A company that leases service machines to restaurants needs a self-driving delivery robot. It carries dishes from the kitchen to the table, so that waiters can stay with their guests. Staff load up to four trays, choose a table and leave. The robot finds its way by reflective markers already on the ceilings, avoids people and chairs, and tells guests that their food has come. Trays must be within reach from either end.

It works indoors on flat tile, wood and stone, sometimes wet, at 5 to 35 °C. Drinks get spilt on it and it is wiped down daily. An emergency stop must work without software, and staff must be able to push a dead robot aside. The lessor's technicians service it on site.

It must accept the lessor's trays, up to 400 × 480 mm over the rim with a foot of up to 362 × 436 mm. It must also fit its 48 V dock, whose two spring contacts stand 97 and 119 mm above the floor.

| Need | Target or limit |
|---|---|
| Yearly volume | 2,000 |
| Width and length | 600 mm each, at most |
| Height | 1,400 mm, at most |
| Aisle in which it passes and turns round | 700 mm |
| Empty mass | 60 kg, at most |
| Payload | 10 kg on each of four levels |
| Tray levels above the floor | 300 to 1,000 mm |
| Free height over each tray's foot | 145 mm, at least |
| Speed | 1.2 m/s |
| Stop from full speed, laden, level floor | within 0.7 m |
| Slope, laden | 5° |
| Floor strip, laden | 5 mm |
| Push on a person touched at 0.2 m/s | 30 N, at most |
| Hand leaning on a level's front edge | 150 N |
| Shove at the head, base held | 150 N |
| Running time | 14 h at 40 W mean |

# The design

**What the floor and the guests ask**

1. **Load cases.** I allow 52 kg empty, so 92 kg laden. The slope asks 92 × 9.81 × sin 5° = 79 N. Braking at 1.2 m/s² asks 110 N and takes 1.2² / 2.4 = 0.6 m. A hand may put 150 N on a shelf's edge or on the head.

**Turning round in a 700 mm aisle**

2. **Drive wheels at the centre.** Two driven wheels stand on the middle line, with a swivel castor near each corner. The bumper's corners then sweep a circle of about 643 mm. With the drive axle 180 mm further back and only two castors, the front corners would sweep about 950 mm.

3. **Sprung drive wheels, rigid castors.** Six wheels on a rigid frame lose drive at the first dip. Sprung castors would put the 392 N payload on springs, and the dishes would rock at every stop. So only the drive wheels are sprung, by 10 mm up and down. Each has two springs of 1.4 N/mm, compressed 44 mm: 62 N each. With the wheel's own weight that puts about 158 N under a tyre, and 130 N in a 10 mm dip. At a friction of 0.6 the pair passes 190 N, whatever the payload.

4. **Hub motors.** The slope needs 79 × 0.0825 / 2 = 3.3 N m a wheel, plus rolling. The direct-drive motor gives 6 N m rated and 14 N m peak. At rated torque and full speed it takes 3.3 A × 2.8 Ω + 1.8 × 14.5 rad/s = 35 V of the 48. A geared motor would have to share the 102 mm between tyre and battery with a 40 mm slider, and its gearing would make a dead robot hard to push.

5. **Wheel guide.** Each axle is clamped in an aluminium slider on two 10 mm rods, with two ball bushes a rod, 30 mm apart. The springs' offset gives 124 × 47 / 60 = 97 N a bush, and the drive force, offset as much, adds 73 × 47 / 176 = 19 N. Across that, drive gives 73 × 107 / 60 + 73 / 4 = 148 N. Together that is 188 N of the bush's 372 N, on a level floor.

**Trays open at both ends**

6. **Two side rails.** A single rear column would leave one end open and carry the 150 N hand on a lever of nearly half a metre. Two rails hold each shelf at both sides. The shelves stand at 350, 536, 722 and 908 mm, with 426 mm between the liners for a 400 mm tray.

7. **Uprights.** Each rail has two three-cell 6063-T6 extrusions of 20 × 40 mm. I count them as plain cantilevers, because the sheet crossmember is soft at its corners. The shove gives 37.5 N × 830 mm = 31 N m each. Across the screw hole (Z = 1,510 mm³) that is 21 MPa, and their bending moves the head about 6 mm. The bend of each 6 mm steel foot takes 75 N × 905 mm on Z = 720 mm³, or 94 MPa, and adds to the movement. Across its lower screw holes, 75 N × 884 mm on 648 mm³ gives 102 MPa.

8. **Shelves.** Ribbed ABS on steel bearers, with a loose silicone pad. Between the bearers the ribs reach 23 mm below the trays. I estimate 17 MPa under the leaning hand, still to be tested. Steel spacers and limiters keep plastic out of the bolted joints.

**Seeing, touching, stopping**

9. **Sensors.** A lidar scans at 171 mm through a slot from 163 to 180 mm, which runs on into the side covers. Two stereo cameras of 87°, toed 32° across each other, cover about 150° through one window. A third looks down at the floor, and an infrared camera in the head's crest reads the ceiling markers. The loudspeaker and screen call the guests; how well they are noticed, and markers, people and chairs seen, is to be tested.

10. **Bumper.** This is the last resort at creeping speed. It holds two switches closed, so a push or a broken wire stops the drives. It trips after 1.5 mm. Stopping from 0.2 m/s takes 17 mm, and the stroke is 20. Its two springs push with 13 N at rest and 25 N fully in.

11. **Emergency stop.** One contact of the button opens a relay, the other a transistor in series; either cuts the drives without software. The button faces up and 20° to the rear. A 150 N blow on it tips with 141 N × 0.167 m = 24 N m about the trailing front castors, and the castors' share of the empty weight holds 194 N × 0.16 m = 31 N m. Without power, relays close the windings through resistors, so the robot brakes itself and can still be pushed slowly, once the wheel brakes that it still needs are released by hand. At 0.4 m/s that takes about 79 N, which at the head would lift two castors of an empty robot and could overturn it; at the lowest shelf, 79 N × 0.35 m = 28 N m doesn't tip it.

12. **Energy.** 48 V × 12 Ah = 576 Wh, or 14.4 h at 40 W. The computers, sensors, screen and light strip take 25.5 W of that.

**How each family is made at 2,000 a year**

- Covers, shelves and most windows: injection moulded ABS and polycarbonate, with draft. The flat camera window is laser-cut acrylic. Most screw wells follow the mould's opening.
- Chassis sheet: laser cut and bent. The 6 mm steel bottom plate is the datum and keeps weight low. The bearers, 16,000 a year, are blanked.
- Posts and uprights: sawn and drilled.
- Hub covers: die cast, with bearing seats turned in one chucking. Rims are turned, and the tyres moulded onto them.
- Bought: motor kits, 6202 bearings, ball bushes, castors, rubber feet, battery, computers, sensors, screen, switches.

**Cables out of sight**

- Head power climbs the right rail; data and the stop loop climb the left.
- Motor leads leave along a groove in the axle and keep a loop for the suspension.

**Order of assembly**

1. Bottom plate: bumper switches, castor posts, plinth, bumper, castor beams, castors.
2. Rods, stops, complete wheels, springs; then battery, rubber feet, lidar, front skirt and service panel.
3. Deck and upright feet, drawn down 44 mm against the springs; boards, computer, cameras.
4. Uprights, crossmember, head electronics, harnesses.
5. Rear skirt, liners, head covers, bearers, side covers, upper shelves.
6. Hoods, lowest shelf, pads.

For service, the lowest shelf comes off and either hood slides out endwise. The battery and castors come out downward.

**Check against the brief**

| Target | Verdict |
|---|---|
| Width, length, height | Met: 519 × 531 × 1,256 mm |
| 700 mm aisle | Met as drawn: 643 mm turning circle. The larger castor wheels and longer bumper stroke will widen it, and must keep it under 700 mm |
| Empty mass | Estimated at 52 kg as drawn; to be weighed with the parts still missing |
| Payload | 4 × 10 kg; shelves to be tested |
| Tray levels | Met: 350 to 908 mm |
| Free height | Met: 163 mm under the ribs, 151 mm beside the bearers |
| Trays, dock | Met: 13 mm a side; contacts at 97 and 119 mm |
| Speed | Met on a dry floor: 35 V of 48, or of 39 at 3 V a cell |
| Stop | 0.6 m on a dry floor, which leaves about 80 ms to react. It needs a friction of 110 / 316 = 0.35, which wet polished stone may not give; to be tested. Where it doesn't, the top speed must drop until 0.7 m is kept, which misses 1.2 m/s there: the buyer must be asked |
| Slope | Met on a dry floor: 79 N plus rolling, against 145 N rated and 190 N of grip; wet, to be tested |
| 5 mm strip | Missed with all 40 kg from rest: about 195 N needed, 190 N of grip, both estimates. A light load passes. Larger castor wheels must cut the force; their size is to be worked out, and they take room in the base. The grip is for a dry floor; wet, to be tested |
| Push at 0.2 m/s | Missed for now: 25 N from the springs, head-on, only if the drives react within about 8 ms, before the stroke ends; that, friction and a push on a flank are to be tested. 8 ms is no margin: the bumper needs a longer stroke on softer springs, sized by the drives' measured delay and by the longer stop on a wet floor |
| Hand on edge | To be tested |
| Shove, base held | Met: 21 MPa in the uprights, which yield at about 170, and 102 MPa in their steel feet, which yield at 235 |
| Running time | 14.4 h from a new battery if the mean stays at 40 W with the wheel brakes' coils; to be tested. Missed once it has aged to 80%: 11.5 h. A larger one, of 560 / 0.8 = 700 Wh, must go in |
| Spills, 5 to 35 °C | The hood has a foam gasket and 5 mm kerbs; to be tested, as is the daily wiping of ABS and polycarbonate, which some cleaners crack |

Weak spots, of which I accept only the last:

- The drive springs leave little weight on the castors. A level push of 194 × 0.16 / 1.15 = 27 N at the head lifts two of them. Eight rubber feet under the base's edge, outside the castors, catch the robot. They hang 10 mm above the floor: a 5 mm strip passes under them, and the start of a 5° slope rises 83 × tan 5° = 7.3 mm under the front ones. Pushed sideways, the robot leans 10 / 68 = 0.147 rad before two of them touch. With the centre of gravity at an estimated 0.31 m, that leaves a lever of 0.228 − 0.31 × 0.147 = 0.182 m, and the near drive wheel takes off 172 × 0.033 = 6 N m. So an unheld empty robot stands (52 × 9.81 × 0.182 − 6) / 1.15, or about 75 N, held steadily, and still overturns well below 150 N. A sudden push overturns it sooner; how much sooner is to be tested. The buyer must say what push it has to stand unheld; a harder one needs a wider or heavier base.
- Without power it creeps down a 5° slope, at an estimated 0.4 m/s. Each drive wheel needs a brake that closes about a second after the power fails and holds over 3.3 N m, with a hand release for pushing; it costs room and current. Closed at full speed, the pair would add 2 × 3.3 / 0.0825 = 80 N to the windings' 110 N, and could pitch an empty robot over.
- Thresholds of 10 mm are beyond it.

Open points:

- The model below still lacks the larger castor wheels, the longer bumper stroke, the larger battery and the brakes.
- All four hold up its release, and so do the speed on wet floors and the test of a sudden push.

design.py (build123d, millimetres) builds the pieces and their assembly, and ends with product, the parts list, where each made piece names the folder of its shop programs. Its other words: bodies: what moves as one, the first standing still; joins: how the copies of a body hold; joints: a tree, each at 0 in the pose drawn; holds_by: the pair that keeps a setting, or hand, or load; stops: copies that meet at the end of a range; followers: pushed along until they touch; rolls: how it runs on the floor; springs: their two ends; order: each copy with the way it comes from, and how far; show: about six seconds of the product at work; along: threaded on before the wire is fixed; prop: only held or worked on; carries: the load of its use; yearly: how many are made in a year; spec: the ratings, loads, sizes and flows of such a product; drives: what moves each axis; tools: tool points with their payload; harnesses: wires and cables with their ends, holds and runs, cut to length. Part 1 of 4:

FILE: design.py
"""Restaurant delivery robot: four shelves between two rails, on a base with two sprung hub wheels."""

import math
from functools import cache

from build123d import *


WIDTH, LENGTH, HEIGHT = 519, 531, 1256
WALL = 3  # ABS covers
DRAFT = 1
RIB = 2.2
SEAM = 0.5
SIDES = (-1, 1)
CLEAR = {2: 2.4, 3: 3.4, 4: 4.5, 5: 5.5, 6: 6.6, 8: 9}  # ISO 273 medium
CLINCH = {3: 4.2, 4: 5.4, 5: 6.4}  # holes for self-clinching nuts and standoffs
LIMITER_D, LIMITER_BORE = 8.5, 6.5  # steel compression limiter; round an M5 it leaves room for the shrinkage of long mouldings
LIMITER_WELL, LIMITER_BOSS = 13.6, 18.6  # round an ISO 7380-2 M5 head
PILOT, PILOT_DEEP, TAPPING_CLEAR, BOSS = 2.8, 10, 4, 7.5  # for 3.5 tapping screws

# Base covers; the plan holds at the bumper's top and leans in by the draft
BASE_X, BASE_Y, BASE_CORNER, BASE_BOW = 235.5, 260.5, 80, 1800
BUMPER_Z, BUMPER_TOP, BUMPER_EDGE = 15, 50, 5
BUMPER_PROUD, BUMPER_AHEAD = 4.4, 5  # all round, and more at the front
BUMPER_TRAVEL = 20  # it trips after 1.5, and a stop from 0.2 m/s takes 17
BUMPER_PINS = [(s * 98, -238) for s in SIDES]
BUMPER_FLOOR, BUMPER_FLOAT, BUMPER_LEDGE, BUMPER_SKIDS = 3.6, 2, 7, (-150, -55)  # it also gives sideways
PLINTH_INSET, PLINTH_LAP = 1.5, 5  # the bumper's legs slide over its ends
PLINTH_SCREWS = [(0, 240), *((s * 215, 132) for s in SIDES)]
SKIRT_END, SKIRT_TOP, SKIRT_LEDGE = 125, 150, 48
SKIRT_SCREWS = [(s * x, y) for s in SIDES for x, y in ((80, -235), (212, -150))]
REAR_SKIRT_SCREWS = [(s * x, y) for s in SIDES for x, y in ((110, 238), (214, 165))]
BAND_TOP, SLOT_TOP = 163, 180
HOOD_CREASE, HOOD_TOP, HOOD_SLOPE, HOOD_EDGE = 235, 312, 40, 12
HOOD_REAR_CREASE = 268
HOOD_GAP, HOOD_FLANGE, HOOD_GASKET_T, KERB_X, KERB_H = 2, 6, 3, 218, 5  # gasket and kerbs keep spills out
SEAM_POST = (122, 22)
HOOD_POSTS = [(s * x, end * y) for end, outer in zip(SIDES, ((160, 132), (118, 108))) for s in SIDES for x, y in (SEAM_POST, outer)]  # inboard of the bearers
LAMP_X, LAMP_Z, LAMP_W, LAMP_H, LAMP_SLANT = 138, 203, 66, 25, 60
VISOR_Z, VISOR_W, VISOR_H, VISOR_T = 270, 190, 72, 2
PANE_Z, PANE_W, PANE_H = 205, 100, 34  # the floor camera's window, black and flush between the lamps
PANEL_Y, PANEL_Z, PANEL_W, PANEL_H, PANEL_T = 253, 95, 170, 86, 2.5  # service panel
CONTACT_Z, CONTACT_L, CONTACT_W, CONTACT_T, CONTACT_PITCH, TERMINAL_X = (97, 119), 70, 12, 4, 56, 16
ROCKER_AT, JACK_AT = (-24, 72), (24, 72)

# Rails: half outline (y, z) of the white cover's rim, and of its flat crown
RAIL_RIM = [(0, 52), (80, 52), (150, 54), (187, 74), (198, 122), (197, 190), (184, 260), (156, 335), (128, 420), (114, 520),
            (108, 640), (105, 770), (102, 900), (100, 1000), (97, 1070), (80, 1120), (44, 1145), (0, 1150)]
RAIL_CROWN = [(0, 84), (58, 84), (110, 85), (132, 99), (139, 133), (139, 188), (131, 248), (110, 318), (82, 408), (68, 515),
              (62, 636), (59, 766), (56, 890), (54, 975), (51, 1022), (41, 1050), (22, 1063), (0, 1066)]
RAIL_X = BASE_X + SEAM  # the rim, at the bumper's top
CROWN_LEAN = 0.3
RAIL_WALL = 3.5
SPRUE_AT, SPRUE_D = (63, 600), 4.5  # the cover is fed in its middle, from inside
SWEEP, SWEEP_W, SWEEP_D = [(-70, 180), (-30, 255), (70, 290)], 5, 0.8  # the styling line over the wheel
LINER_X, LINER_T, LINER_WELL_X = 213, 2.5, 232
RAIL_SCREWS = [(s * 72, z) for s in SIDES for z in (430, 800, 1020)]
LINER_SCREW_Z = 620
SPACER_D, SPACER_L = 10, 9  # steel, from bearer to upright

# Shelves; the heights are those of the pads' faces
SHELF_Z = [350 + 186 * k for k in range(4)]
SHELF_W, SHELF_L, SHELF_CORNER, SHELF_SKIRT, SHELF_DEEP = 419, 515, 58, 12, 16
SCALLOP_W, SCALLOP_D = 150, 22
PAD_T, PAD_RIM, PAD_RIM_W, SHELF_LIP = 2, 4, 4.3, 2.3
PAD_PLAY = 3  # a side: 0.7% of scatter and 20 K of warming take 2.6
SHELF_SCREW_X, SHELF_SCREW_Y = 188, 132
SHELF_BELLY, BELLY_W = 23, 360  # 17 MPa in the ribs under 150 N on the edge
CROSS_RIBS = (20, 60, 100, SHELF_SCREW_Y, 160, 184, 206)
LONG_RIBS = (*((x, SHELF_L - 2 * SCALLOP_D) for x in (14, 42)), *((x, SHELF_L) for x in (88, 119, 150)), (SHELF_SCREW_X, SHELF_L - 26))  # x and length
BEARER_T, BEARER_L, BEARER_W, BEARER_BACK, BEARER_SCREW_Z = 2.5, 290, 38, 220, -27

# Head
HEAD_Z, HEAD_SEAM, HEAD_X, HEAD_FRONT, HEAD_BROW = 1102, 1110, 208, -124, 1187
HEAD_REAR = 140
HEAD_SLOPE, HEAD_DRAFT, HEAD_LEAN, HEAD_EDGE = 20, 2, 5, 45
NECK_W, NECK_TOP, NECK_X = 118, 1136, 216
FACE_D, FACE_T = 16, 2.5
EYE_X, EYE_Z, EYE_W, EYE_H = 70, 1146, 72, 44
SCREEN_Y, SCREEN_W, SCREEN_H, SCREEN_DEEP = -24, 178, 108, 18
PICTURE_W, PICTURE_H = 154, 86  # 7 inch panel
SKY_Y, SKY_D, SKY_T = 66, 50, 2  # ceiling camera's window
SKY_BODY, SKY_LENS, BAFFLE_D, BAFFLE_GRIP, BAFFLE_SQUEEZE = 12, 20, 24, 0.3, 0.8  # the camera, and the baffle round its lens
STOP_AT, STOP_HOLE, STOP_TRAVEL = (-105, 118, 1222), 22.3, 4  # IEC 60947-5-1 hole
STOP_TILT, NICHE_W, NICHE_Y = 20, 86, 89  # it is struck downward, on a ledge behind the crest: 190 N don't rock the empty robot
HEAD_POSTS = [(s * x, y, length) for s in SIDES for x, y, length in ((150, -72, 80), (150, 80, 130))]
SPEAKER_Y, SPEAKER_PITCH = 10, 42

# Chassis
PLATE_Z, PLATE_T, PLATE_INSET = 26, 6, 5
PLATE_SETBACK, PLATE_CORNER = 8.3, (130, -165)  # the bumper lands on its nose, and the front castors' holes are open to the corners
PLATE_TOP = PLATE_Z + PLATE_T
DECK_Z, DECK_T, DECK_FRONT = 200, 3, -228
DECK_TOP = DECK_Z + DECK_T
POST_AF, POST_CROSS_Z = 14, 100
SIDE_POST, REAR_POST = (218, 105), (66, 215)
UPRIGHT_X, UPRIGHT_Y, UPRIGHT_W, UPRIGHT_D, UPRIGHT_Z, UPRIGHT_TOP = 222, 35, 20, 40, 214, 1085
CASTOR_X, CASTOR_Y, CASTOR_H, CASTOR_D, CASTOR_TRAIL, CASTOR_HOLES = 160, 180, 100, 75, 20, (61.5, 51.5)
BEAM_T, BEAM_L, BEAM_W, BEAM_NOTCH = 6, 406, 76, (156, 28)
BEAM_POSTS = [(s * 92, y) for s in SIDES for y in (154, 196)]
BRIDGE_T = 2
BRIDGE_TOP = CASTOR_H + BEAM_T + BRIDGE_T
HOOD_POST = 100
TIP_FOOT_D, TIP_FOOT_H, TIP_FOOT_SEAT = 20, 16, 3  # 10 above the floor; the start of a 5 degree slope rises 7.3 under the front ones
SIDE_FOOT, END_FOOT = (218, 122), (80, 233)
BUMP_SPRING_X, BUMP_SPRING_Z, BUMP_SEAT_Y, BUMP_EAR_Y, BUMP_PEG = 68, 41, -260, -195, 40
BUMP_SWITCH_X, BUMP_SWITCH_Y, BUMP_FINGER_X, BUMP_FINGER_Y = 38, -214, 45, -204.3
SWITCH_T, SWITCH_HOLES, SWITCH_TAGS, LEVER_PIVOT = 6.4, 9.5, (-8, 0.8, 8), (-8.6, 7.6, 3.2)  # tags: common, normally open, normally closed
LEVER_ANGLE, LEVER_SWING, LEVER_HELD = 16, 14, 9  # the bumper at rest holds it in by 2.5
BUMP_BRACKET_T, BUMP_BRACKET_HOLES = 2, 36
FOOT_T, FOOT_SCREW_Z, FOOT_PIN_Z, FOOT_PIN, FOOT_PIN_L = 6, (228, 282), (240, 294), 4, 24
FOOT_TOP = DECK_TOP + FOOT_T
CROSS_T, CROSS_FRONT, CROSS_REAR, CROSS_SCREW_Z = 2.5, -108, 126, (1035, 1072)
CROSS_TOP = HEAD_SEAM + CROSS_T

# Hub wheels and their suspension
WHEEL_D, WHEEL_W, TRACK = 165, 45, 390
AXLE_Z = WHEEL_D / 2
RIM_D, RIM_BORE, RIM_W, HUB_CIRCLE, HUB_SCREWS = 135, 116, 34, 125.5, 6
TYRE_KEYS, KEY_W, KEY_D = (-9, 0, 9), 3.15, 1  # grooves that the rubber fills
COVER_T, COVER_BOSS, SPIGOT = 3, 44, 4.9  # the spigots shut the magnet ring in
BEARING_BORE, BEARING_D, BEARING_W, BEARING_Z = 15, 35, 11, 8  # 6202
BEARING_SEAT, JOURNAL = BEARING_D - 0.02, BEARING_BORE + 0.01  # N7, and m5 ground; C3 clearance takes up both
FREE_JOURNAL, END_FLOAT = BEARING_BORE - 0.01, 0.3  # g6: the outer bearing slides on the axle
STATOR_HUB, COLLAR_D, TEETH = 6, 23, 27
TOOTH_W, SLOT_ROOT_R, COIL_R, COIL_GAP = 5, 33.5, (34, 49.5), 0.5  # the coils fill the slots
MAGNET_R, MAGNET_T, BACK_IRON = 53, 2, 3.5  # N42SH magnets in a steel ring that closes their flux
HALLS = [(0.5 + 3 * k) * 360 / TEETH for k in (-1, 0, 1)]  # in every third slot: 120 electrical degrees at 30 poles
PRESS = 0.04  # on the stator's ground seat, and in the sliders' reamed bores
AXLE_IN, AXLE_SEAT, AXLE_FLATS, FLATS_L, GROOVE_W, GROOVE_X = 75, 20, 12, 48, 6.5, 1
SLIDER_W, SLIDER_L, SLIDER_H, SLIDER_Z = 40, 124, 60, 77
SLIDER_TOP = SLIDER_Z + SLIDER_H
SLIDER_X = TRACK / 2 - AXLE_IN + FLATS_L - SLIDER_W / 2
SLIDER_GROOVE = AXLE_Z + AXLE_FLATS / 2 - SLIDER_Z  # half a millimetre short of the flats, so that the cap squeezes
CAP_T, CAP_L, CAP_HOLES = 6, 50, (22, 30)
DOWEL_D, DOWEL_SLIP, DOWEL_L, DOWEL_IN, DOWEL_PITCH, DOWEL_Y = 3, 3.03, 12, 6, 28, -2.2  # they aim the wheel and set the track
ROD_D, ROD_Y, TRAVEL, RING_D, RING_T = 10, 44, 10, 27, 6
BUSH_D, BUSH_L, BUSH_SEAT, BUSH_PITCH = 19, 29, 19.03, 30
ROD_SPIGOT, ROD_SPIGOT_L, ROD_PLAY, ROD_EDGE = 7, 5.5, 0.02, 0.3  # in reamed holes of plate and foot
POST_L, BEAM_POST_L, ROD_L = DECK_Z - PLATE_TOP, CASTOR_H - PLATE_TOP, DECK_TOP - PLATE_TOP
LOW_SLEEVE = SLIDER_Z - TRAVEL - RING_T - PLATE_TOP
HIGH_SLEEVE = DECK_Z - SLIDER_TOP - TRAVEL - RING_T
SLEEVE_D, SLEEVE_BORE = 28, 10.5
POST_THREAD, ROD_THREAD, RIM_THREAD, CAP_THREAD = (15, 19), (18, 21), (9, 12), (16, 20)  # tapped and drilled depths
# 1.4 N/mm and 62 N each: 158 N under each tyre, and 130 N in a 10 mm dip. The rest of the weight holds the castors down to 2 m/s2; the drives brake at 1.2.
WHEEL_SPRING = dict(wire=2.5, outer=34, active_coils=9, free_length=107, fitted_length=DECK_Z - SLIDER_TOP)
BUMP_SPRING = dict(wire=0.8, outer=10, active_coils=18, free_length=87, fitted_length=BUMP_EAR_Y - BUMP_SEAT_Y)  # 6.5 N, and 12.5 pushed in

# Bought electrics
BATTERY, BATTERY_Z, STRAP_Y, STRAP_T, STRAP_HOLES = (140, 230, 80), 30, 85, 2, 166
HATCH_T, HATCH_STOP, HATCH_PLAY = 3, (120, 44), 0.5
HATCH_SCREWS = [(s * 86, y) for s in SIDES for y in (-100, 0, 100)]
CUSHION_T, GASKET_T = 6, 5  # foam, squeezed by a third
GASKET_Z = -WALL - 3.4
LIDAR_Y, LIDAR_HOLES, SCAN_Z = -165, (60, 60), 171
NAV_Y, NAV, NAV_HOLES = -97, (140, 76, 36), (120, 90)
DEPTH_X, DEPTH_Y, DEPTH_TOE, DEPTH = 52, -177, 32, (60, 20, 24)  # they look across each other, 150 degrees through one window
DEPTH_Z, DEPTH_PITCH = 264, 18  # upward, for table edges
FLOOR_CAMERA_Y, FLOOR_CAMERA_Z, FLOOR_PITCH = -237, 220, 33  # downward: it sees the floor from 100 before the bumper
STAND_T, STAND_W, STAND_HOLES, STAND_SCREW_Y, FLOOR_SCREW_Y = 2, 38, 24, -20, -197
PC_X, PC, PC_HOLES = -100, (70, 100, 18), (56, 112)
MOUNT_T, MOUNT_W, MOUNT_LEGS, MOUNT_TOP = 2, 110, (-80, 96), 1224
MOUNT_SCREWS = [(s * 40, y) for s in SIDES for y in (-92, 108)]
SCREEN_HOLES, SKY_HOLES = (75, 75), 28  # VESA 75
GROMMET_HOLE, DRIVER_HOLE = 25, 10
GROMMETS = {"left motor": (-101, 22), "right motor": (101, 22), "left front": (-101, -22), "right front": (101, -22), "battery": (0, 56), "service": (42, 213)}
DECK_TIES = {"left drive": (-100, 80, 90), "right drive": (100, 80, 90), "computer": (54, 52, 90), "head": (76, 52, 90), "loop": (-76, 52, 90),
             "lamps": (-82, -56, 90), "lamp fork": (-100, -130, 90), "lamp bar": (0, -155, 0), "right lamp": (112, -178, 90),
             "floor camera": (134, -160, 90), "battery": (0, 14, 90)}
CROSS_TIES = {"power": (186, 0, 0), "data": (-190, -9, 0), "stop": (-186, 22, 0), "link": (0, -38, 0), "eyes": (78, -66, 0), "left eye": (-40, -66, 0)}

# Boards: size, hole pattern, and where the sockets stand
BOARD_T, STANDOFF = 1.6, 10
POWER_AT, POWER_SIZE, POWER_HOLES = (0, 140), (160, 100), (150, 90)
POWER_SOCKETS = {"J1": (0, -38), "J2": (0, 40), "J3": (-72, 22), "J4": (72, 22), "J5": (-30, -43), "J6": (32, -42), "J7": (56, -43), "J8": (-56, -43)}
DRIVE_AT, DRIVE_SIZE, DRIVE_HOLES = (143, 173), (104, 106), (94, 96)
DRIVE_SOCKETS = {"J1": (0, 46), "J2": (0, -23), "J3": (-26, -25)}
CONTROL_AT, CONTROL_SIZE, CONTROL_HOLES = (0, 0), (110, 64), (100, 54)
CONTROL_SOCKETS = {"J1": (-26, 26), "J2": (-49, 10), "J3": (49, 10), "J4": (26, -26), "J5": (-30, -26), "J6": (-49, -10), "J7": (49, -10)}
HEAD_AT, HEAD_SIZE, HEAD_HOLES = (108, 5), (80, 100), (70, 90)
HEAD_SOCKETS = {"J1": (30, -5), "J2": (0, -43), "J3": (-33, 28), "J4": (-33, -22)}
EYE_SIZE, EYE_HOLES, EYE_SOCKET = (84, 50), 74, (0, 12)
LAMP_SIZE, LAMP_HOLES, LAMP_SOCKET, LAMP_BOARD_Z = (76, 40), 64, (0, 14), 215


def tan(degrees):
    return math.tan(math.radians(degrees))


ON = (Align.CENTER, Align.CENTER, Align.MIN)
UNDER = (Align.CENTER, Align.CENTER, Align.MAX)
UP, DOWN, FRONT, BACK, OUT, IN = (0, 0, 1), (0, 0, -1), (0, -1, 0), (0, 1, 0), (1, 0, 0), (-1, 0, 0)


def block(x0, x1, y0, y1, z0, z1):
    return Solid.make_box(abs(x1 - x0), abs(y1 - y0), abs(z1 - z0), Plane((min(x0, x1), min(y0, y1), min(z0, z1))))


def peg(at, way, d, length, draft=0.0):
    """A round boss or hole, d across where it starts; it narrows by the draft."""
    plane = Plane(at, z_dir=way)
    return Solid.make_cone(d / 2, d / 2 - length * tan(draft), length, plane) if draft else Solid.make_cylinder(d / 2, length, plane)


def pad(plane, w, h, r, length, draft=0.0):
    """A rounded rectangle raised from a plane; it narrows by the draft."""
    with BuildPart() as body:
        with BuildSketch(plane):
            RectangleRounded(w, h, r) if r else Rectangle(w, h)
        extrude(amount=length, taper=draft)
    return body.part


def level(x, y, z, way=UP):
    return Plane((x, y, z), x_dir=OUT, z_dir=way)


def grid(centre, pitch):
    """The four corners of a hole pattern."""
    return [(centre[0] + i * pitch[0] / 2, centre[1] + j * pitch[1] / 2) for i in SIDES for j in SIDES]


def turned(profile):
    """A body of revolution about z, from its (radius, z) corners."""
    with BuildPart() as body:
        with BuildSketch(Plane.XZ):
            Polygon(*profile, align=None)
        revolve(axis=Axis.Z)
    return body.part


def folded(plane, corners, t, r, width):
    """Bent sheet, t thick with inside radius r, along the corners of its middle line."""
    points = [Vector(p) for p in corners]
    ways = [(b - a).normalized() for a, b in zip(points, points[1:])]
    left, right, radii = [], [], []
    for point, a, b in zip(points, ways[:1] + ways, ways + ways[-1:]):
        mitre = Vector(-a.Y - b.Y, a.X + b.X) * (t / 2 / (1 + a.dot(b)))
        left.append(point + mitre)
        right.append(point - mitre)
        if abs(turn := a.cross(b).Z) > 1e-6:
            radii += [(left[-1], r + t * (turn < 0)), (right[-1], r + t * (turn > 0))]
    with BuildPart() as sheet:
        with BuildSketch(plane) as section:
            Polygon(*right, *left[::-1], align=None)
            for corner, radius in radii:
                fillet(section.vertices().sort_by_distance(corner)[0], radius)
        extrude(amount=width / 2, both=True)
    return sheet.part


# ---------------------------------------------------------------- base covers


def lean(z):
    """How far the base and the rails' rims have leant in at a height."""
    return (z - BUMPER_TOP) * tan(DRAFT)


def base_plan(inset):
    """Straight sides, bowed ends and round corners."""
    x, y, bow = BASE_X - inset, BASE_Y - inset, BASE_BOW - inset
    corner = y - bow + math.sqrt(bow**2 - x**2)
    with BuildSketch() as plan:
        with BuildLine():
            for s in SIDES:
                ThreePointArc((s * x, s * corner), (0, s * y), (-s * x, s * corner))
                Line((s * x, -s * corner), (s * x, s * corner))
        make_face()
        fillet(plan.vertices(), BASE_CORNER - inset)
    return plan.sketch


def base_body(z0, z1, inset=0.0, edge=0.0, draft=DRAFT):
    """The base's skin between two heights, or what lies so far inside it."""
    with BuildPart() as body:
        extrude(Plane.XY.offset(z0) * base_plan(inset + lean(z0)), amount=z1 - z0, dir=UP, taper=draft)
        if edge:
            fillet(body.edges().group_by(Axis.Z)[-1], edge)
    return body.part


def half(end, start):
    """All that lies beyond y = end * start, toward the front (-1) or the rear (1)."""
    return block(-300, 300, end * start, end * 300, 0, 400)


def bumper_well(x, y, z, way, grow, length, draft=DRAFT):
    """The room round a shoulder screw's head, or so much more."""
    return pad(level(x, y - BUMPER_TRAVEL / 2, z, way), 14 + 2 * (BUMPER_FLOAT + grow), 13.5 + BUMPER_TRAVEL + 2 * grow, 5 + grow, length, draft)


def foot_band(inset):
    """A wall that curls in at its top, all round the foot of the base."""
    with BuildPart() as hollow:
        add(base_body(BUMPER_Z - 1, BUMPER_TOP - WALL, inset + WALL))
        chamfer(hollow.edges().group_by(Axis.Z)[-1], 1)
    with BuildPart() as band:
        add(base_body(BUMPER_Z, BUMPER_TOP, inset, BUMPER_EDGE))
        add(hollow.part, mode=Mode.SUBTRACT)
    return band.part


def make_bumper():
    """Two fingers reach behind the switches and hold them closed; any push lets them go, so its stroke isn't bound by theirs."""
    under = BUMPER_TOP - WALL
    with BuildSketch() as vee:  # centres it at rest, and turns a push on a flank into travel
        back = -BUMPER_TRAVEL - 0.5
        Polygon((0, 0), (-BUMPER_FLOAT, -BUMPER_FLOAT), (-BUMPER_FLOAT, back), (BUMPER_FLOAT, back), (BUMPER_FLOAT, -BUMPER_FLOAT), align=None)
        offset(amount=3.1)
    with BuildPart() as bumper:
        with Locations((0, -BUMPER_AHEAD)):
            add(foot_band(-BUMPER_PROUD))
        with BuildSketch(Plane.XY.offset(under)):  # the ledge under the skirt, with lobes for wells and fingers, clear of the castors
            add(base_plan(BUMPER_LEDGE))
            for s, (x, y) in zip(SIDES, BUMPER_PINS):
                for middle, tip, width, corner in ((x, y + 10, 25, 8), (s * BUMP_FINGER_X, BUMP_FINGER_Y + 3, 18, 2)):
                    with Locations((middle, tip)):
                        RectangleRounded(width, BASE_Y + tip + corner, corner, align=(Align.CENTER, Align.MAX), mode=Mode.SUBTRACT)
                with Locations((s * CASTOR_X, -CASTOR_Y - BUMPER_TRAVEL)):
                    Circle(CASTOR_TRAIL + CASTOR_D / 2)
        extrude(amount=WALL, mode=Mode.SUBTRACT)
        add(half(-1, BUMPER_TRAVEL + 2 * SEAM), mode=Mode.INTERSECT)
        for x, y in BUMPER_PINS:  # wells for the shoulder screws
            add(bumper_well(x, y, under, DOWN, 2.3, under - PLATE_TOP))
            add(bumper_well(x, y, BUMPER_TOP, DOWN, 0, BUMPER_TOP - PLATE_TOP - BUMPER_FLOOR), mode=Mode.SUBTRACT)
            extrude(Pos(x, y, PLATE_TOP) * vee.sketch, amount=BUMPER_FLOOR, taper=-0.6, mode=Mode.SUBTRACT)
        for s in SIDES:  # spring pockets, fingers, and the skids on which the legs lie
            add(pad(level(s * BUMP_SPRING_X, BUMP_SEAT_Y - 1, under, DOWN), 13, 2, 0, 12, 0.5))
            for t in SIDES:
                add(pad(level(s * BUMP_SPRING_X + t * 6.8, BUMP_SEAT_Y, under, DOWN), 2, 14, 0, 12, 0.5))
            add(pad(level(s * BUMP_FINGER_X, BUMP_FINGER_Y + 1, under, DOWN), 12, 2, 0, 12, 0.5))
            for y in BUMPER_SKIDS:
                add(pad(level(s * (BASE_X - 2.3), y, under, DOWN), 9.2, 2, 0, under - PLATE_TOP, 0.5))
    return bumper.part


def plinth_step():
    """Over the plinth's ends, where the bumper's legs pass."""
    return pad(level(0, -50, BUMPER_TOP + 1, DOWN), WIDTH, 100, 0, BUMPER_EDGE + 2, DRAFT)


def make_plinth():
    """The bumper's fixed counterpart round the rear."""
    under = BUMPER_TOP - WALL
    with BuildPart() as plinth:
        add(foot_band(PLINTH_INSET))
        with BuildSketch(Plane.XY.offset(under)):
            add(base_plan(PLINTH_INSET + BUMPER_LEDGE))
            for well in map(Vector, PLINTH_SCREWS):
                SlotCenterPoint(well * 1.05, well, LIMITER_BOSS + 4, mode=Mode.SUBTRACT)
        extrude(amount=WALL, mode=Mode.SUBTRACT)
        add(half(1, -BUMPER_TRAVEL - PLINTH_LAP), mode=Mode.INTERSECT)
        add(plinth_step(), mode=Mode.SUBTRACT)
        for x, y in PLINTH_SCREWS:
            add(peg((x, y, under), DOWN, LIMITER_BOSS, under - PLATE_TOP, DRAFT))
            add(peg((x, y, BUMPER_TOP), DOWN, LIMITER_WELL, under - PLATE_TOP, DRAFT), mode=Mode.SUBTRACT)
            add(peg((x, y, PLATE_TOP), UP, LIMITER_D, WALL), mode=Mode.SUBTRACT)
    return plinth.part


def make_front_skirt():
    under = SKIRT_TOP - WALL
    with BuildPart() as skirt:
        add(base_body(BUMPER_TOP + 1, SKIRT_TOP))
        add(base_body(under, BAND_TOP - WALL, SKIRT_LEDGE - 2.5))  # carries the LED strip
        add(base_body(BUMPER_TOP, under, WALL, 1.5), mode=Mode.SUBTRACT)
        add(base_body(under - 1, BAND_TOP, SKIRT_LEDGE), mode=Mode.SUBTRACT)
        add(half(-1, SKIRT_END), mode=Mode.INTERSECT)
        for x, y in SKIRT_SCREWS:  # wells down to the lidar bridge
            add(peg((x, y, under), DOWN, 16, under - BRIDGE_TOP, DRAFT))
            add(peg((x, y, SKIRT_TOP), DOWN, 11.5, SKIRT_TOP - BRIDGE_TOP - WALL, DRAFT), mode=Mode.SUBTRACT)
            add(peg((x, y, BRIDGE_TOP), UP, CLEAR[4], WALL), mode=Mode.SUBTRACT)
    return skirt.part


def make_light_band():
    """The glowing lower lip of the lidar slot."""
    with BuildPart() as band:
        add(base_body(SKIRT_TOP, BAND_TOP, 0, 6))
        add(base_body(SKIRT_TOP - 1, BAND_TOP - WALL, WALL, 3), mode=Mode.SUBTRACT)
        add(base_body(SKIRT_TOP, BAND_TOP + 1, SKIRT_LEDGE + 1), mode=Mode.SUBTRACT)
        add(half(-1, SKIRT_END), mode=Mode.INTERSECT)
        add([peg((x, y, BAND_TOP), DOWN, 4, WALL) for x, y in SKIRT_SCREWS], mode=Mode.SUBTRACT)  # for the key to the skirt's screws
    return band.part


def service_doorway():
    with BuildPart() as doorway:
        with BuildSketch(Plane.XZ.offset(-BASE_Y)) as outline:
            with Locations((0, BUMPER_TOP)):
                Trapezoid(PANEL_W - 8, PANEL_H - 3, 87, align=(Align.CENTER, Align.MIN))
            fillet(outline.vertices().group_by(Axis.Y)[-1], 10)
        extrude(amount=12, both=True)
    return doorway.part


def make_rear_skirt():
    top = SLOT_TOP - SEAM
    with BuildPart() as skirt:
        add(base_body(BUMPER_TOP + 1, top, 0, 1))
        add(base_body(BUMPER_TOP, top - WALL, WALL, 1.5), mode=Mode.SUBTRACT)
        add(base_body(top - WALL - 1, top + 1, 28), mode=Mode.SUBTRACT)
        add(half(1, SKIRT_END), mode=Mode.INTERSECT)
        add(service_doorway(), mode=Mode.SUBTRACT)
        for x, y in REAR_SKIRT_SCREWS:
            add(peg((x, y, DECK_Z), DOWN, BOSS, DECK_Z - top, -DRAFT))
            add(peg((x, y, DECK_Z), DOWN, PILOT, PILOT_DEEP, 0.5), mode=Mode.SUBTRACT)
            add(peg((x, y, DECK_Z - PILOT_DEEP), DOWN, TAPPING_CLEAR, 15, -DRAFT), mode=Mode.SUBTRACT)
    return skirt.part


HOOD_NOSE = lean(HOOD_CREASE) - BASE_Y
VISOR = Plane((0, HOOD_NOSE + (VISOR_Z - HOOD_CREASE) / tan(HOOD_SLOPE), VISOR_Z), x_dir=OUT, z_dir=(0, -tan(HOOD_SLOPE), 1))


@cache
def hood_body(inset=0.0):
    """The base above the slot: upright to the crease, then sloping back to the flat top."""
    drop, top = inset / math.cos(math.radians(HOOD_SLOPE)), HOOD_TOP - inset
    with BuildPart() as body:
        with BuildSketch(Plane.YZ) as side:
            ends = [[(s * (20 - HOOD_NOSE), SLOT_TOP - 10), (s * (20 - HOOD_NOSE), z - drop - 20 * tan(HOOD_SLOPE)),
                     (-s * (HOOD_NOSE + (top - z + drop) / tan(HOOD_SLOPE)), top)] for s, z in ((1, HOOD_REAR_CREASE), (-1, HOOD_CREASE))]
            Polygon(*ends[0], *ends[1][::-1], align=None)
            fillet(side.vertices().group_by(Axis.Y)[-1], 50 - inset)
        extrude(amount=WIDTH / 2, both=True)
        add(base_body(SLOT_TOP - inset, HOOD_TOP + 5, inset), mode=Mode.INTERSECT)
        walls = [e for f in body.faces() if abs(f.normal_at().Z) < 0.1 for e in f.edges()]
        fillet([e for e in walls if e.bounding_box().min.Z > SLOT_TOP + 10], HOOD_EDGE - inset)
    return body.part


def hood_notch(side):
    return pad(level(side * (KERB_X + 21), 0, SLOT_TOP - 1), 42, 164, 0, HOOD_TOP + KERB_H - SLOT_TOP + 2, DRAFT)


def hood_half(end):
    """Half of the hood, notched and kerbed round the uprights, with screw wells under the lowest shelf. With that shelf off, it slides out endwise."""
    floor = DECK_TOP + HOOD_POST
    with BuildPart() as hood:
        add(hood_body())
        add([pad(level(s * (KERB_X + 5.6), 0, HOOD_TOP - 8), 11.6, 164.6, 2, 8 + KERB_H, DRAFT) for s in SIDES])  # behind the liners
        add(hood_body(WALL), mode=Mode.SUBTRACT)
        add([hood_notch(s) for s in SIDES], mode=Mode.SUBTRACT)
        add(half(end, HOOD_GAP / 2), mode=Mode.INTERSECT)
        add(pad(level(0, end * (HOOD_GAP + RIB) / 2, HOOD_TOP - WALL, DOWN), 2 * KERB_X, RIB, 0, HOOD_FLANGE, DRAFT))  # the gasket's seat
        for x, y in (post for post in HOOD_POSTS if end * post[1] > 0):
            add(peg((x, y, floor), UP, 15, HOOD_TOP - WALL - floor, -2))
            add(peg((x, y, HOOD_TOP), DOWN, 10.5, HOOD_TOP - WALL - floor, 2), mode=Mode.SUBTRACT)
            add(peg((x, y, floor), UP, CLEAR[4], WALL), mode=Mode.SUBTRACT)
    return hood.part


def make_hood_gasket():
    """Closed-cell foam between the hood's halves, from kerb to kerb."""
    with BuildPart() as gasket:
        with BuildSketch():
            with Locations((0, KERB_H)):
                RectangleRounded(2 * UPRIGHT_X, KERB_H + WALL + HOOD_FLANGE, 1, align=(Align.CENTER, Align.MAX))
            RectangleRounded(2 * (LINER_X + LINER_T + SEAM), 2 * KERB_H, 1, align=(Align.CENTER, Align.MIN), mode=Mode.SUBTRACT)
        extrude(amount=HOOD_GASKET_T)
    return gasket.part


def lamp_prism(grow, draft=0.0):
    """The right lamp's outline, slanted at its inner end, reaching through the hood's front."""
    with BuildPart() as prism:
        with BuildSketch(level(LAMP_X + LAMP_W / 2, DECK_FRONT - 10, LAMP_Z, FRONT)) as outline:
            Trapezoid(LAMP_W + 5, LAMP_H, LAMP_SLANT, 90, align=(Align.MAX, Align.CENTER))
            fillet(outline.vertices(), 7)
            offset(amount=grow)
        extrude(amount=100, taper=draft)
    return prism.part


def pane_prism(grow, draft=0.0):
    """The floor window's outline, likewise."""
    return pad(level(0, DECK_FRONT - 10, PANE_Z, FRONT), PANE_W + 2 * grow, PANE_H + 2 * grow, 8 + grow, 100, draft)


def hood_openings():
    lamp = lamp_prism(0.25)
    return [lamp.mirror(Plane.YZ), pane_prism(0.25), lamp]


def visor_prism(grow, top, bottom):
    """The camera window's outline, drawn straight down between two depths under the slope."""
    fall = 1 / VISOR.z_dir.Z
    with BuildPart() as prism:
        with BuildSketch(Plane(VISOR.offset(-VISOR_T / 2).origin + Vector(0, 0, (VISOR_T / 2 - top) * fall), OUT, VISOR.z_dir)):
            RectangleRounded(VISOR_W + 2 * grow, VISOR_H + 2 * grow + VISOR_T * tan(HOOD_SLOPE), 18 + grow)
        extrude(amount=(bottom - top) * fall, dir=DOWN)
    return prism.part


def make_front_hood():
    with BuildPart() as hood:
        add(hood_half(-1))
        add(visor_prism(3, 1, VISOR_T + 2))
        add(visor_prism(0.3, -1, VISOR_T), mode=Mode.SUBTRACT)
        add(visor_prism(-5, 0, 8), mode=Mode.SUBTRACT)
        add(hood_openings(), mode=Mode.SUBTRACT)
    return hood.part


def make_rear_hood():
    return hood_half(1)


def make_camera_window():
    with BuildPart() as window:
        with BuildSketch():
            RectangleRounded(VISOR_W, VISOR_H, 18)
        extrude(amount=VISOR_T)
    return window.part


def glazing(prism, proud):
    """A lens or window in the hood's front; its flange is bonded behind the wall."""
    with BuildPart() as lens:
        add(prism(0.2, DRAFT) & base_body(SLOT_TOP, HOOD_CREASE, -proud))
        add(prism(4, DRAFT) & base_body(SLOT_TOP, HOOD_CREASE, WALL))
        add(prism(-1.8, DRAFT) & base_body(SLOT_TOP, HOOD_CREASE, 2 - proud), mode=Mode.SUBTRACT)
        add(base_body(SLOT_TOP, HOOD_CREASE, WALL + 2), mode=Mode.SUBTRACT)
    return lens.part


def make_floor_window():
    return glazing(pane_prism, 0)


def make_right_lens():
    return glazing(lamp_prism, 1)


def make_left_lens():
    return mirror(make_right_lens(), Plane.YZ)


def make_service_panel():
    """Insulates the dock contacts, and carries the main switch and the charging socket."""
    reach = PANEL_Y - REAR_POST[1] - POST_AF / 2
    with BuildPart() as panel:
        add(pad(level(0, PANEL_Y - 8, PANEL_Z, BACK), PANEL_W, PANEL_H, 8, 8, 2))
        add(pad(level(0, PANEL_Y - 8, PANEL_Z, BACK), PANEL_W - 2 * PANEL_T, PANEL_H - 2 * PANEL_T, 5.5, 8 - PANEL_T, 2), mode=Mode.SUBTRACT)
        for s in SIDES:
            mouth = (s * REAR_POST[0], PANEL_Y, POST_CROSS_Z)
            add(peg(mouth, FRONT, 15.5, reach, DRAFT))
            add(peg(mouth, FRONT, 11, reach - WALL, DRAFT), mode=Mode.SUBTRACT)
            add(peg(mouth, FRONT, CLEAR[4], reach), mode=Mode.SUBTRACT)
        holes = [(ROCKER_AT, 20.1), (JACK_AT, 8.2), *(((s * CONTACT_PITCH / 2, z), CLEAR[3]) for s in SIDES for z in CONTACT_Z)]
        for (x, z), d in holes:
            add(peg((x, PANEL_Y, z), FRONT, d, PANEL_T), mode=Mode.SUBTRACT)
        for z in CONTACT_Z:  # the ring terminals lie on the bare contacts
            add(pad(level(0, PANEL_Y, z, FRONT), 2 * TERMINAL_X + 10, CONTACT_W - 3.5, 4, PANEL_T), mode=Mode.SUBTRACT)
    return panel.part


# ---------------------------------------------------------------- rails


def rail_outline(points, inset):
    """A closed outline (y, z) from its half, moved inward."""
    loop = [Vector(p) for p in points] + [Vector(-y, z) for y, z in points[-2:0:-1]]
    ways = [((b - p).normalized() + (p - a).normalized()).normalized() for a, p, b in zip(loop[-1:] + loop, loop, loop[1:] + loop[:1])]
    return [p + Vector(-way.Y, way.X) * inset for p, way in zip(loop, ways)]


def rail_wire(points):
    rim = rail_outline(RAIL_RIM, 0)
    steps = [(b - a).length ** 0.8 for a, b in zip(rim, rim[1:] + rim[:1])]
    return Wire([Edge.make_spline(points, periodic=True, parameters=[sum(steps[:k]) for k in range(len(steps) + 1)])])


def rim_plane(beyond=0.0):
    return Plane((RAIL_X + beyond, 0, BUMPER_TOP), x_dir=BACK, z_dir=(1, 0, tan(DRAFT)))


@cache
def rail_body(inset=0.0):
    """The white cover's skin: a flat crown that rolls down to the rim in a quarter ellipse."""
    contours = []
    for angle in range(0, 91, 15):
        rise = math.sin(math.radians(angle))
        roll = 0.97 * (1 - math.cos(math.radians(angle))) + 0.03 * rise
        points = [a + (b - a) * roll for a, b in zip(rail_outline(RAIL_RIM, inset), rail_outline(RAIL_CROWN, 0))]
        contours.append(rail_wire([((RAIL_X - lean(p.Y) - inset / 3) * (1 - rise) + (WIDTH / 2 - inset - (p.Y - RAIL_CROWN[0][1]) * tan(CROWN_LEAN)) * rise,
                                    p.X, p.Y) for p in points]))
    return Solid.make_loft(contours)


COVER_SPRUE = (RAIL_X - lean(RAIL_RIM[-1][1]), *SPRUE_AT)


def make_right_cover():
    seat = SIDE_POST[0] + POST_AF / 2
    with BuildPart() as room:
        add(rail_body(RAIL_WALL))
        for y, z in RAIL_SCREWS:  # bosses for the screws from the liner
            add(peg((LINER_WELL_X, y, z), OUT, BOSS, 40, -0.5), mode=Mode.SUBTRACT)
    with BuildPart() as cover:
        add(rail_body())
        add(room.part, mode=Mode.SUBTRACT)
        add(peg(COVER_SPRUE, OUT, SPRUE_D, 38, -DRAFT))  # the clipped sprue
        for y, z in RAIL_SCREWS:
            add(peg((LINER_WELL_X, y, z), OUT, PILOT, 22 - z // 170, 0.5), mode=Mode.SUBTRACT)
        for s in SIDES:  # wells for the screws into the deck posts
            y = s * SIDE_POST[1]
            add(peg((seat, y, POST_CROSS_Z), OUT, 14.5, WIDTH / 2 - 2 - seat, -DRAFT))
            add(peg((seat + WALL, y, POST_CROSS_Z), OUT, 10, 40, -DRAFT), mode=Mode.SUBTRACT)
            add(peg((seat, y, POST_CROSS_Z), OUT, CLEAR[4], WALL), mode=Mode.SUBTRACT)
        slot = Plane((WIDTH / 2 + 1, -SKIRT_END - 75, (BAND_TOP + SLOT_TOP) / 2 - 1), x_dir=BACK, z_dir=IN)
        add(pad(slot, 110, SLOT_TOP - BAND_TOP + 4, 9, 35, 3), mode=Mode.SUBTRACT)  # the lidar slot runs out here
        with BuildSketch(Plane((WIDTH / 2 + RAIL_CROWN[0][1] * tan(CROWN_LEAN) - SWEEP_D, 0, 0), BACK, (1, 0, tan(CROWN_LEAN)))):
            SlotArc(Edge.make_three_point_arc(*SWEEP), SWEEP_W)
        extrude(amount=2 * SWEEP_D, dir=OUT, mode=Mode.SUBTRACT)
    return cover.part


def make_left_cover():
    return mirror(make_right_cover(), Plane.YZ)


def liner_body(inset=0.0):
    """The dark inside of a rail: a flat face, bevelled out to the white cover's rim."""
    face = [(LINER_X + inset, p.X, p.Y) for p in rail_outline(RAIL_RIM, inset + 2.5)]
    rim = [(RAIL_X - lean(p.Y) + inset / 3, p.X, p.Y) for p in rail_outline(RAIL_RIM, inset)]
    return Solid.make_loft([rail_wire(face), rail_wire(rim)], ruled=True)


def kerb_way():
    """Behind the liner's face, where the hood's kerbs pass as it slides out."""
    return pad(Plane((LINER_X + LINER_T, 0, HOOD_TOP), BACK, OUT), LENGTH, 2 * (KERB_H + 1), 0, 30, -DRAFT)


def make_liner():
    back = LINER_X + LINER_T
    with BuildPart() as liner:
        add(liner_body())
        add(liner_body(LINER_T), mode=Mode.SUBTRACT)
        split(bisect_by=Plane((LINER_X, 0, HOOD_TOP + SEAM), z_dir=(-tan(DRAFT), 0, 1)))
        add(kerb_way(), mode=Mode.SUBTRACT)
        add(block(LINER_X - 1, RAIL_X, -NECK_W / 2 - 1, NECK_W / 2 + 1, HEAD_SEAM - 1, HEIGHT), mode=Mode.SUBTRACT)
        for y, z in RAIL_SCREWS:
            add(peg((back, y, z), OUT, 13, LINER_WELL_X - back, DRAFT))
            add(peg((LINER_X, y, z), OUT, 9, LINER_WELL_X - back, DRAFT), mode=Mode.SUBTRACT)
            add(peg((LINER_X, y, z), OUT, TAPPING_CLEAR, 30), mode=Mode.SUBTRACT)
        reach = UPRIGHT_X - back
        sleeves = [(z + BEARER_SCREW_Z, SPACER_D + 1, reach - SEAM if k else 0) for k, z in enumerate(SHELF_Z)]
        for s in SIDES:  # a boss on each upright, and loose sleeves round the upper bearers' spacers
            for z, d, length in [(LINER_SCREW_Z, TAPPING_CLEAR, reach), *sleeves]:
                if length:
                    add(peg((back, s * UPRIGHT_Y, z), OUT, d + 4.5, length, DRAFT))
                add(peg((LINER_X, s * UPRIGHT_Y, z), OUT, d, 12, -DRAFT), mode=Mode.SUBTRACT)
    return liner.part


# ---------------------------------------------------------------- shelves


def shelf_plan(inset):
    """Round corners, and a finger scallop in each end."""
    x, y = SHELF_W / 2, SHELF_L / 2
    end = [(x, y), (SCALLOP_W / 2, y), (SCALLOP_W / 2 - SCALLOP_D, y - SCALLOP_D), (SCALLOP_D - SCALLOP_W / 2, y - SCALLOP_D), (-SCALLOP_W / 2, y), (-x, y)]
    with BuildSketch() as plan:
        Polygon(*end, *[(-u, -v) for u, v in end], align=None)
        fillet([v for v in plan.vertices() if abs(v.X) < x - 1], 20)
        fillet([v for v in plan.vertices() if abs(v.X) > x - 1], SHELF_CORNER)
        if inset:
            offset(amount=-inset)
    return plan.sketch


def shelf_body(z0, z1, inset, draft=2):
    """The plan drawn from one height to another; it narrows by the draft."""
    return Solid.extrude_taper(((level(0, 0, z0) if z1 > z0 else Plane((0, 0, z0), IN, DOWN)) * shelf_plan(inset)).face(), (0, 0, z1 - z0), draft)


def make_shelf():
    under = -PAD_T - WALL
    wells = grid((0, 0), (2 * SHELF_SCREW_X, 2 * SHELF_SCREW_Y))
    belly = pad(level(0, 0, 0.5 - SHELF_SKIRT, DOWN), SHELF_W - 12, SHELF_L - 2 * SCALLOP_D - 12, SHELF_CORNER, SHELF_DEEP - SHELF_SKIRT, 70)
    keel = pad(level(0, 0, 0.5 - SHELF_SKIRT, DOWN), BELLY_W, SHELF_L - 2 * SCALLOP_D - 8, 30, SHELF_BELLY - SHELF_SKIRT + 0.5, 60)
    with BuildPart() as ribs:  # they deepen behind the skirt, and again between the bearers
        add([pad(level(0, s * y, under, DOWN), SHELF_W - 4, RIB, 0, SHELF_BELLY, 0.5) for s in SIDES for y in CROSS_RIBS])
        add([pad(level(s * x, 0, under, DOWN), RIB, length - 4, 0, SHELF_BELLY, 0.5) for s in SIDES for x, length in LONG_RIBS])
        add(belly + keel + pad(level(0, 0, 0.5 - SHELF_SKIRT), SHELF_W, SHELF_L, 0, SHELF_SKIRT), mode=Mode.INTERSECT)
    with BuildPart() as shelf:
        add(shelf_body(-SHELF_SKIRT, 0, 0))
        add(shelf_body(0, -PAD_T, SHELF_LIP), mode=Mode.SUBTRACT)  # the pad's recess
        add(shelf_body(-SHELF_SKIRT, under, WALL), mode=Mode.SUBTRACT)
        add(ribs.part)
        for x, y in wells:  # screw wells under the pad
            add(peg((x, y, under), DOWN, LIMITER_BOSS, SHELF_DEEP + under, DRAFT))
            add(peg((x, y, -PAD_T), DOWN, LIMITER_WELL, SHELF_DEEP + under, DRAFT), mode=Mode.SUBTRACT)
            add(peg((x, y, -SHELF_DEEP), UP, LIMITER_D, WALL), mode=Mode.SUBTRACT)
    return shelf.part


def make_shelf_pad():
    with BuildPart() as mat:
        add(shelf_body(-PAD_T, PAD_RIM, SHELF_LIP + PAD_PLAY, 5))
        add(shelf_body(PAD_RIM, 0, SHELF_LIP + PAD_PLAY + PAD_RIM_W, 30), mode=Mode.SUBTRACT)
        fillet(mat.edges().group_by(Axis.Z)[-1], 1.5)
    return mat.part


# ---------------------------------------------------------------- head covers

SCREEN = Plane((0, SCREEN_Y, HEAD_BROW + (SCREEN_Y - HEAD_FRONT) * tan(HEAD_SLOPE)), x_dir=OUT, z_dir=(0, -tan(HEAD_SLOPE), 1))
FACE = Plane((0, HEAD_FRONT - (HEAD_BROW - EYE_Z) * tan(HEAD_DRAFT), EYE_Z), x_dir=OUT, z_dir=(0, -1, tan(HEAD_DRAFT)))
STOP = Plane(STOP_AT, x_dir=OUT, z_dir=(0, tan(STOP_TILT), 1))
HEAD_CHIN = HEAD_FRONT - (HEAD_BROW - HEAD_SEAM) * tan(HEAD_DRAFT)


@cache
def head_body(inset=0.0):
    """A wedge that rises to a crest at the back, with well rounded shoulders."""
    bottom, top, nose = HEAD_SEAM - inset, HEIGHT - inset, HEAD_FRONT - 40
    brow = HEAD_BROW - inset / SCREEN.z_dir.Z
    heel, nape = [(HEAD_REAR - inset - (z - HEAD_SEAM) * tan(HEAD_DRAFT), z) for z in (bottom, top)]
    with BuildPart() as body:
        with BuildSketch(Plane.YZ) as side:
            crest = (HEAD_FRONT + (top - brow) / tan(HEAD_SLOPE), top)
            Polygon((nose, bottom), heel, nape, crest, (nose, brow - 40 * tan(HEAD_SLOPE)), align=None)
            fillet(side.vertices().sort_by_distance(crest)[0], 100 - inset)
            fillet(side.vertices().sort_by_distance(nape)[0], HEAD_EDGE + 6 - inset)
        extrude(amount=WIDTH / 2, both=True)
        with BuildSketch(Plane.XZ):
            with Locations((0, bottom)):
                Trapezoid(2 * (HEAD_X - inset), 200, 90 - HEAD_LEAN, align=(Align.CENTER, Align.MIN))
        extrude(amount=LENGTH / 2, both=True, mode=Mode.INTERSECT)
        fillet([e for e in body.edges() if abs(e.center().X) > 100 and e.center().Z > bottom + 1 and e.center().Y > nose + 1], HEAD_EDGE - inset)
        split(bisect_by=FACE.offset(-inset), keep=Keep.BOTTOM)
    return body.part


def neck_body(inset=0.0):
    """Bridges the gaps to the rails, over the crossmember and the cables."""
    with BuildPart() as neck:
        with BuildSketch(Plane.YZ) as section:
            with Locations((0, HEAD_SEAM - inset)):
                Trapezoid(NECK_W - 2 * inset, NECK_TOP - HEAD_SEAM, 90 - HEAD_DRAFT, align=(Align.CENTER, Align.MIN))
            fillet(section.vertices().group_by(Axis.Y)[-1], 8 - inset)
        extrude(amount=NECK_X + 10, both=True)
        add(pad(level(0, 0, HEAD_SEAM - inset), 2 * (NECK_X + inset), 2 * NECK_W, 0, 40, DRAFT), mode=Mode.INTERSECT)
    return neck.part


def eye_doorway():
    with BuildPart() as doorway:
        with BuildSketch(Plane.XZ.offset(-HEAD_FRONT)) as outline:
            with Locations((0, HEAD_SEAM - 5)):
                Trapezoid(2 * EYE_X + EYE_W + 36, EYE_Z + EYE_H / 2 + 12 - HEAD_SEAM, 85, align=(Align.CENTER, Align.MIN))
            fillet(outline.vertices().group_by(Axis.Y)[-1], 8)
        extrude(amount=8, both=True)
    return doorway.part


def stop_niche(grow=0.0):
    """Open upward and to the rear; its sloping floor carries the stop button."""
    with BuildPart() as niche:
        add(pad(level(STOP_AT[0], NICHE_Y + NICHE_W / 2, HEIGHT + 1, DOWN), NICHE_W + 2 * grow, NICHE_W + 2 * grow, 24 + grow, 70, HEAD_DRAFT))
        split(bisect_by=STOP.offset(-grow))
        fillet(niche.faces().sort_by(Axis.Z)[0].edges(), 2 + grow)
    return niche.part


def stop_hole():
    """The button's hole, drawn straight down through the sloping floor."""
    with BuildPart() as hole:
        with BuildSketch(STOP.offset(-WALL / 2)):
            SlotCenterToCenter(WALL * tan(STOP_TILT), STOP_HOLE, rotation=90)
        extrude(amount=WALL, dir=UP, both=True)
    return hole.part

def make_head_shell():
    with BuildPart() as shell:
        add(head_body() - stop_niche())
        add(neck_body())
        add(head_body(WALL) - stop_niche(WALL), mode=Mode.SUBTRACT)
        add(neck_body(WALL), mode=Mode.SUBTRACT)
        add(eye_doorway(), mode=Mode.SUBTRACT)
        for x, y, length in HEAD_POSTS:  # bosses for M4 heat-set inserts
            foot = (x, y, CROSS_TOP + length)
            add(peg(foot, UP, 10, 20, -DRAFT) & head_body(WALL / 2))
            add(peg(foot, UP, 5, 9.5), mode=Mode.SUBTRACT)
        with BuildSketch(SCREEN.offset(-WALL / 2)):
            RectangleRounded(SCREEN_W + 1, SCREEN_H + 2.2, 6.5)
        extrude(amount=8, dir=UP, both=True, mode=Mode.SUBTRACT)
        add(peg((0, SKY_Y, HEIGHT - 20), UP, SKY_D + 1, 25, DRAFT), mode=Mode.SUBTRACT)
        add(stop_hole(), mode=Mode.SUBTRACT)
    return shell.part


def head_plan(inset):
    with BuildSketch() as plan:
        with Locations((0, (HEAD_CHIN + HEAD_REAR) / 2)):
            Rectangle(2 * (HEAD_X - inset), HEAD_REAR - HEAD_CHIN - 2 * inset)
        fillet(plan.vertices().group_by(Axis.Y)[-1], HEAD_EDGE - inset)
    return plan.sketch


def floor_body(inset=0.0):
    with BuildPart() as body:
        seam = Plane((0, 0, HEAD_SEAM - 0.2 + inset), x_dir=IN, z_dir=DOWN)
        extrude(seam * head_plan(inset), amount=HEAD_SEAM - 0.2 - HEAD_Z, taper=HEAD_DRAFT)
        fillet([e for e in body.edges().group_by(Axis.Z)[0] if e.center().Y > HEAD_FRONT + 5], 5 - inset)
    return body.part


def make_head_floor():
    with BuildPart() as floor:
        add(floor_body())
        add(floor_body(WALL), mode=Mode.SUBTRACT)
        for x, y, _ in HEAD_POSTS:
            add(peg((x, y, HEAD_Z + WALL), UP, 15, HEAD_SEAM - HEAD_Z - WALL, 2))
            add(peg((x, y, HEAD_Z), UP, 10.5, HEAD_SEAM - HEAD_Z - WALL, 2), mode=Mode.SUBTRACT)
            add(peg((x, y, HEAD_Z), UP, CLEAR[4], 10), mode=Mode.SUBTRACT)
        with BuildSketch(level(0, SPEAKER_Y, HEAD_Z)):  # speaker grille
            with GridLocations(6.5, 0, 7, 1):
                SlotOverall(42, 3.5, rotation=90)
        extrude(amount=WALL, mode=Mode.SUBTRACT)
    return floor.part


def face_body(inset=0.0):
    """The face stands on its rim, with the eyes' line along x."""
    with BuildPart() as body:
        with BuildSketch(Plane.XY.offset(-inset / 5)) as outline:
            with Locations((0, HEAD_Z - EYE_Z + inset)):
                Trapezoid(2 * (HEAD_X - inset), HEAD_BROW - HEAD_Z - 2 * inset, 90 - HEAD_LEAN, align=(Align.CENTER, Align.MIN))
            fillet(outline.vertices().group_by(Axis.Y)[-1], HEAD_EDGE + 2 - inset)
            fillet(outline.vertices().group_by(Axis.Y)[0], 10 - inset)
        extrude(amount=FACE_D - 0.8 * inset, taper=8)
        fillet(body.edges().group_by(Axis.Z)[-1], 6 - inset)
    return body.part


def make_face_window():
    with BuildPart() as face:
        add(face_body())
        add(face_body(FACE_T), mode=Mode.SUBTRACT)
        with BuildSketch():
            with GridLocations(2 * EYE_X, 0, 2, 1):
                RectangleRounded(EYE_W + 0.5, EYE_H + 0.5, 6.25)
        extrude(amount=FACE_D, mode=Mode.SUBTRACT)
    return face.part


def make_eye():
    """A milky diffuser, bonded behind the face by its flange."""
    with BuildPart() as eye:
        add(pad(Plane.XY.offset(-2), EYE_W + 10, EYE_H + 10, 9, 2, 2))
        add(pad(Plane.XY, EYE_W, EYE_H, 6, FACE_T, 2))
        add(pad(Plane.XY.offset(-2), EYE_W - 4, EYE_H - 4, 4, FACE_T, 2), mode=Mode.SUBTRACT)
    return eye.part


def sky_cone(d):
    return peg((0, SKY_Y, HEIGHT - 20), UP, d, 25, DRAFT)


def make_ceiling_window():
    """Infrared-passing cap, flush with the crest."""
    with BuildPart() as window:
        add(sky_cone(SKY_D + 0.5) & head_body())
        add(sky_cone(SKY_D + 10) & head_body(WALL))
        add(sky_cone(SKY_D - 3.5) & head_body(SKY_T), mode=Mode.SUBTRACT)
        add(head_body(WALL + SKY_T), mode=Mode.SUBTRACT)
    return window.part


def make_lens_baffle():
    """Soft black silicone: it grips the ceiling camera's lens and presses on the window, so that no glint of the lamps gets in."""
    with BuildPart() as baffle:
        with BuildSketch(level(0, SKY_Y, MOUNT_TOP + SKY_BODY)):
            Circle(BAFFLE_D / 2)
            Circle((SKY_LENS - BAFFLE_GRIP) / 2, mode=Mode.SUBTRACT)
        extrude(amount=HEIGHT - MOUNT_TOP)
        add(head_body(SKY_T - BAFFLE_SQUEEZE), mode=Mode.INTERSECT)
    return baffle.part


# ---------------------------------------------------------------- chassis

CASTORS = grid((0, 0), (2 * CASTOR_X, 2 * CASTOR_Y))
CASTOR_BOLTS = [p for c in CASTORS for p in grid(c, CASTOR_HOLES)]
FRONT_BEAM_POSTS = [(x, -y) for x, y in BEAM_POSTS]
SIDE_POSTS = grid((0, 0), (2 * SIDE_POST[0], 2 * SIDE_POST[1]))
REAR_POSTS = [(s * REAR_POST[0], REAR_POST[1]) for s in SIDES]
RODS = grid((0, 0), (2 * SLIDER_X, 2 * ROD_Y))
TIP_FEET = [p for x, y in (SIDE_FOOT, END_FOOT) for p in grid((0, 0), (2 * x, 2 * y))]
DEPTH_PLACES = [Location((s * DEPTH_X, DEPTH_Y, DECK_TOP), -s * DEPTH_TOE) for s in SIDES]
LOOK_UP, LOOK_DOWN = Pos(0, 0, DEPTH_Z - DECK_TOP) * Rot(-DEPTH_PITCH, 0, 0), Pos(0, FLOOR_CAMERA_Y, FLOOR_CAMERA_Z) * Rot(FLOOR_PITCH, 0, 0)
FLOOR_STAND_SCREWS = [(s * STAND_HOLES / 2, FLOOR_SCREW_Y) for s in SIDES]
STAND_SCREWS = [tuple((at * Pos(s * STAND_HOLES / 2, STAND_SCREW_Y)).position)[:2] for at in DEPTH_PLACES for s in SIDES] + FLOOR_STAND_SCREWS
DRIVES_AT = [(s * DRIVE_AT[0], DRIVE_AT[1]) for s in SIDES]
DECK_STANDOFFS = grid(POWER_AT, POWER_HOLES) + grid(CONTROL_AT, CONTROL_HOLES) + [p for at in DRIVES_AT for p in grid(at, DRIVE_HOLES)]
LAMP_STANDOFFS = [s * LAMP_X + t * LAMP_HOLES / 2 for s in SIDES for t in SIDES]
EYE_STANDOFFS = [s * EYE_X + t * EYE_HOLES / 2 for s in SIDES for t in SIDES]
SWITCH_SCREWS = [(s * BUMP_SWITCH_X + t * SWITCH_HOLES / 2, BUMP_SWITCH_Y) for s in SIDES for t in SIDES]
BUMP_BRACKET_SCREWS = [(s * BUMP_BRACKET_HOLES / 2, BUMP_SWITCH_Y) for s in SIDES]
STRAP_SCREWS = grid((0, 0), (STRAP_HOLES, 2 * STRAP_Y))
NAV_SCREWS, LIDAR_SCREWS = grid((0, NAV_Y), NAV_HOLES), grid((0, LIDAR_Y), LIDAR_HOLES)
PC_SCREWS, SPEAKER_SCREWS = grid((PC_X, 0), PC_HOLES), grid((0, SPEAKER_Y), (SPEAKER_PITCH, SPEAKER_PITCH))


def pierced(body, holes, way=UP, start=-500):
    """Through holes along an axis, as {diameter: [the two other coordinates]}."""
    axis = [abs(v) for v in way].index(1)
    return body.cut(*[peg((*p[:axis], start, *p[axis:]), way, d, 2000) for d, places in holes.items() for p in places])


def tie_slots(ties):
    """A pair of slots for each cable tie; the bundle runs between them."""
    with BuildSketch() as slots:
        for x, y, angle in ties.values():
            with Locations(Location((x, y), angle)), GridLocations(0, 9, 1, 2):
                SlotOverall(7, 3.2)
    return slots.sketch
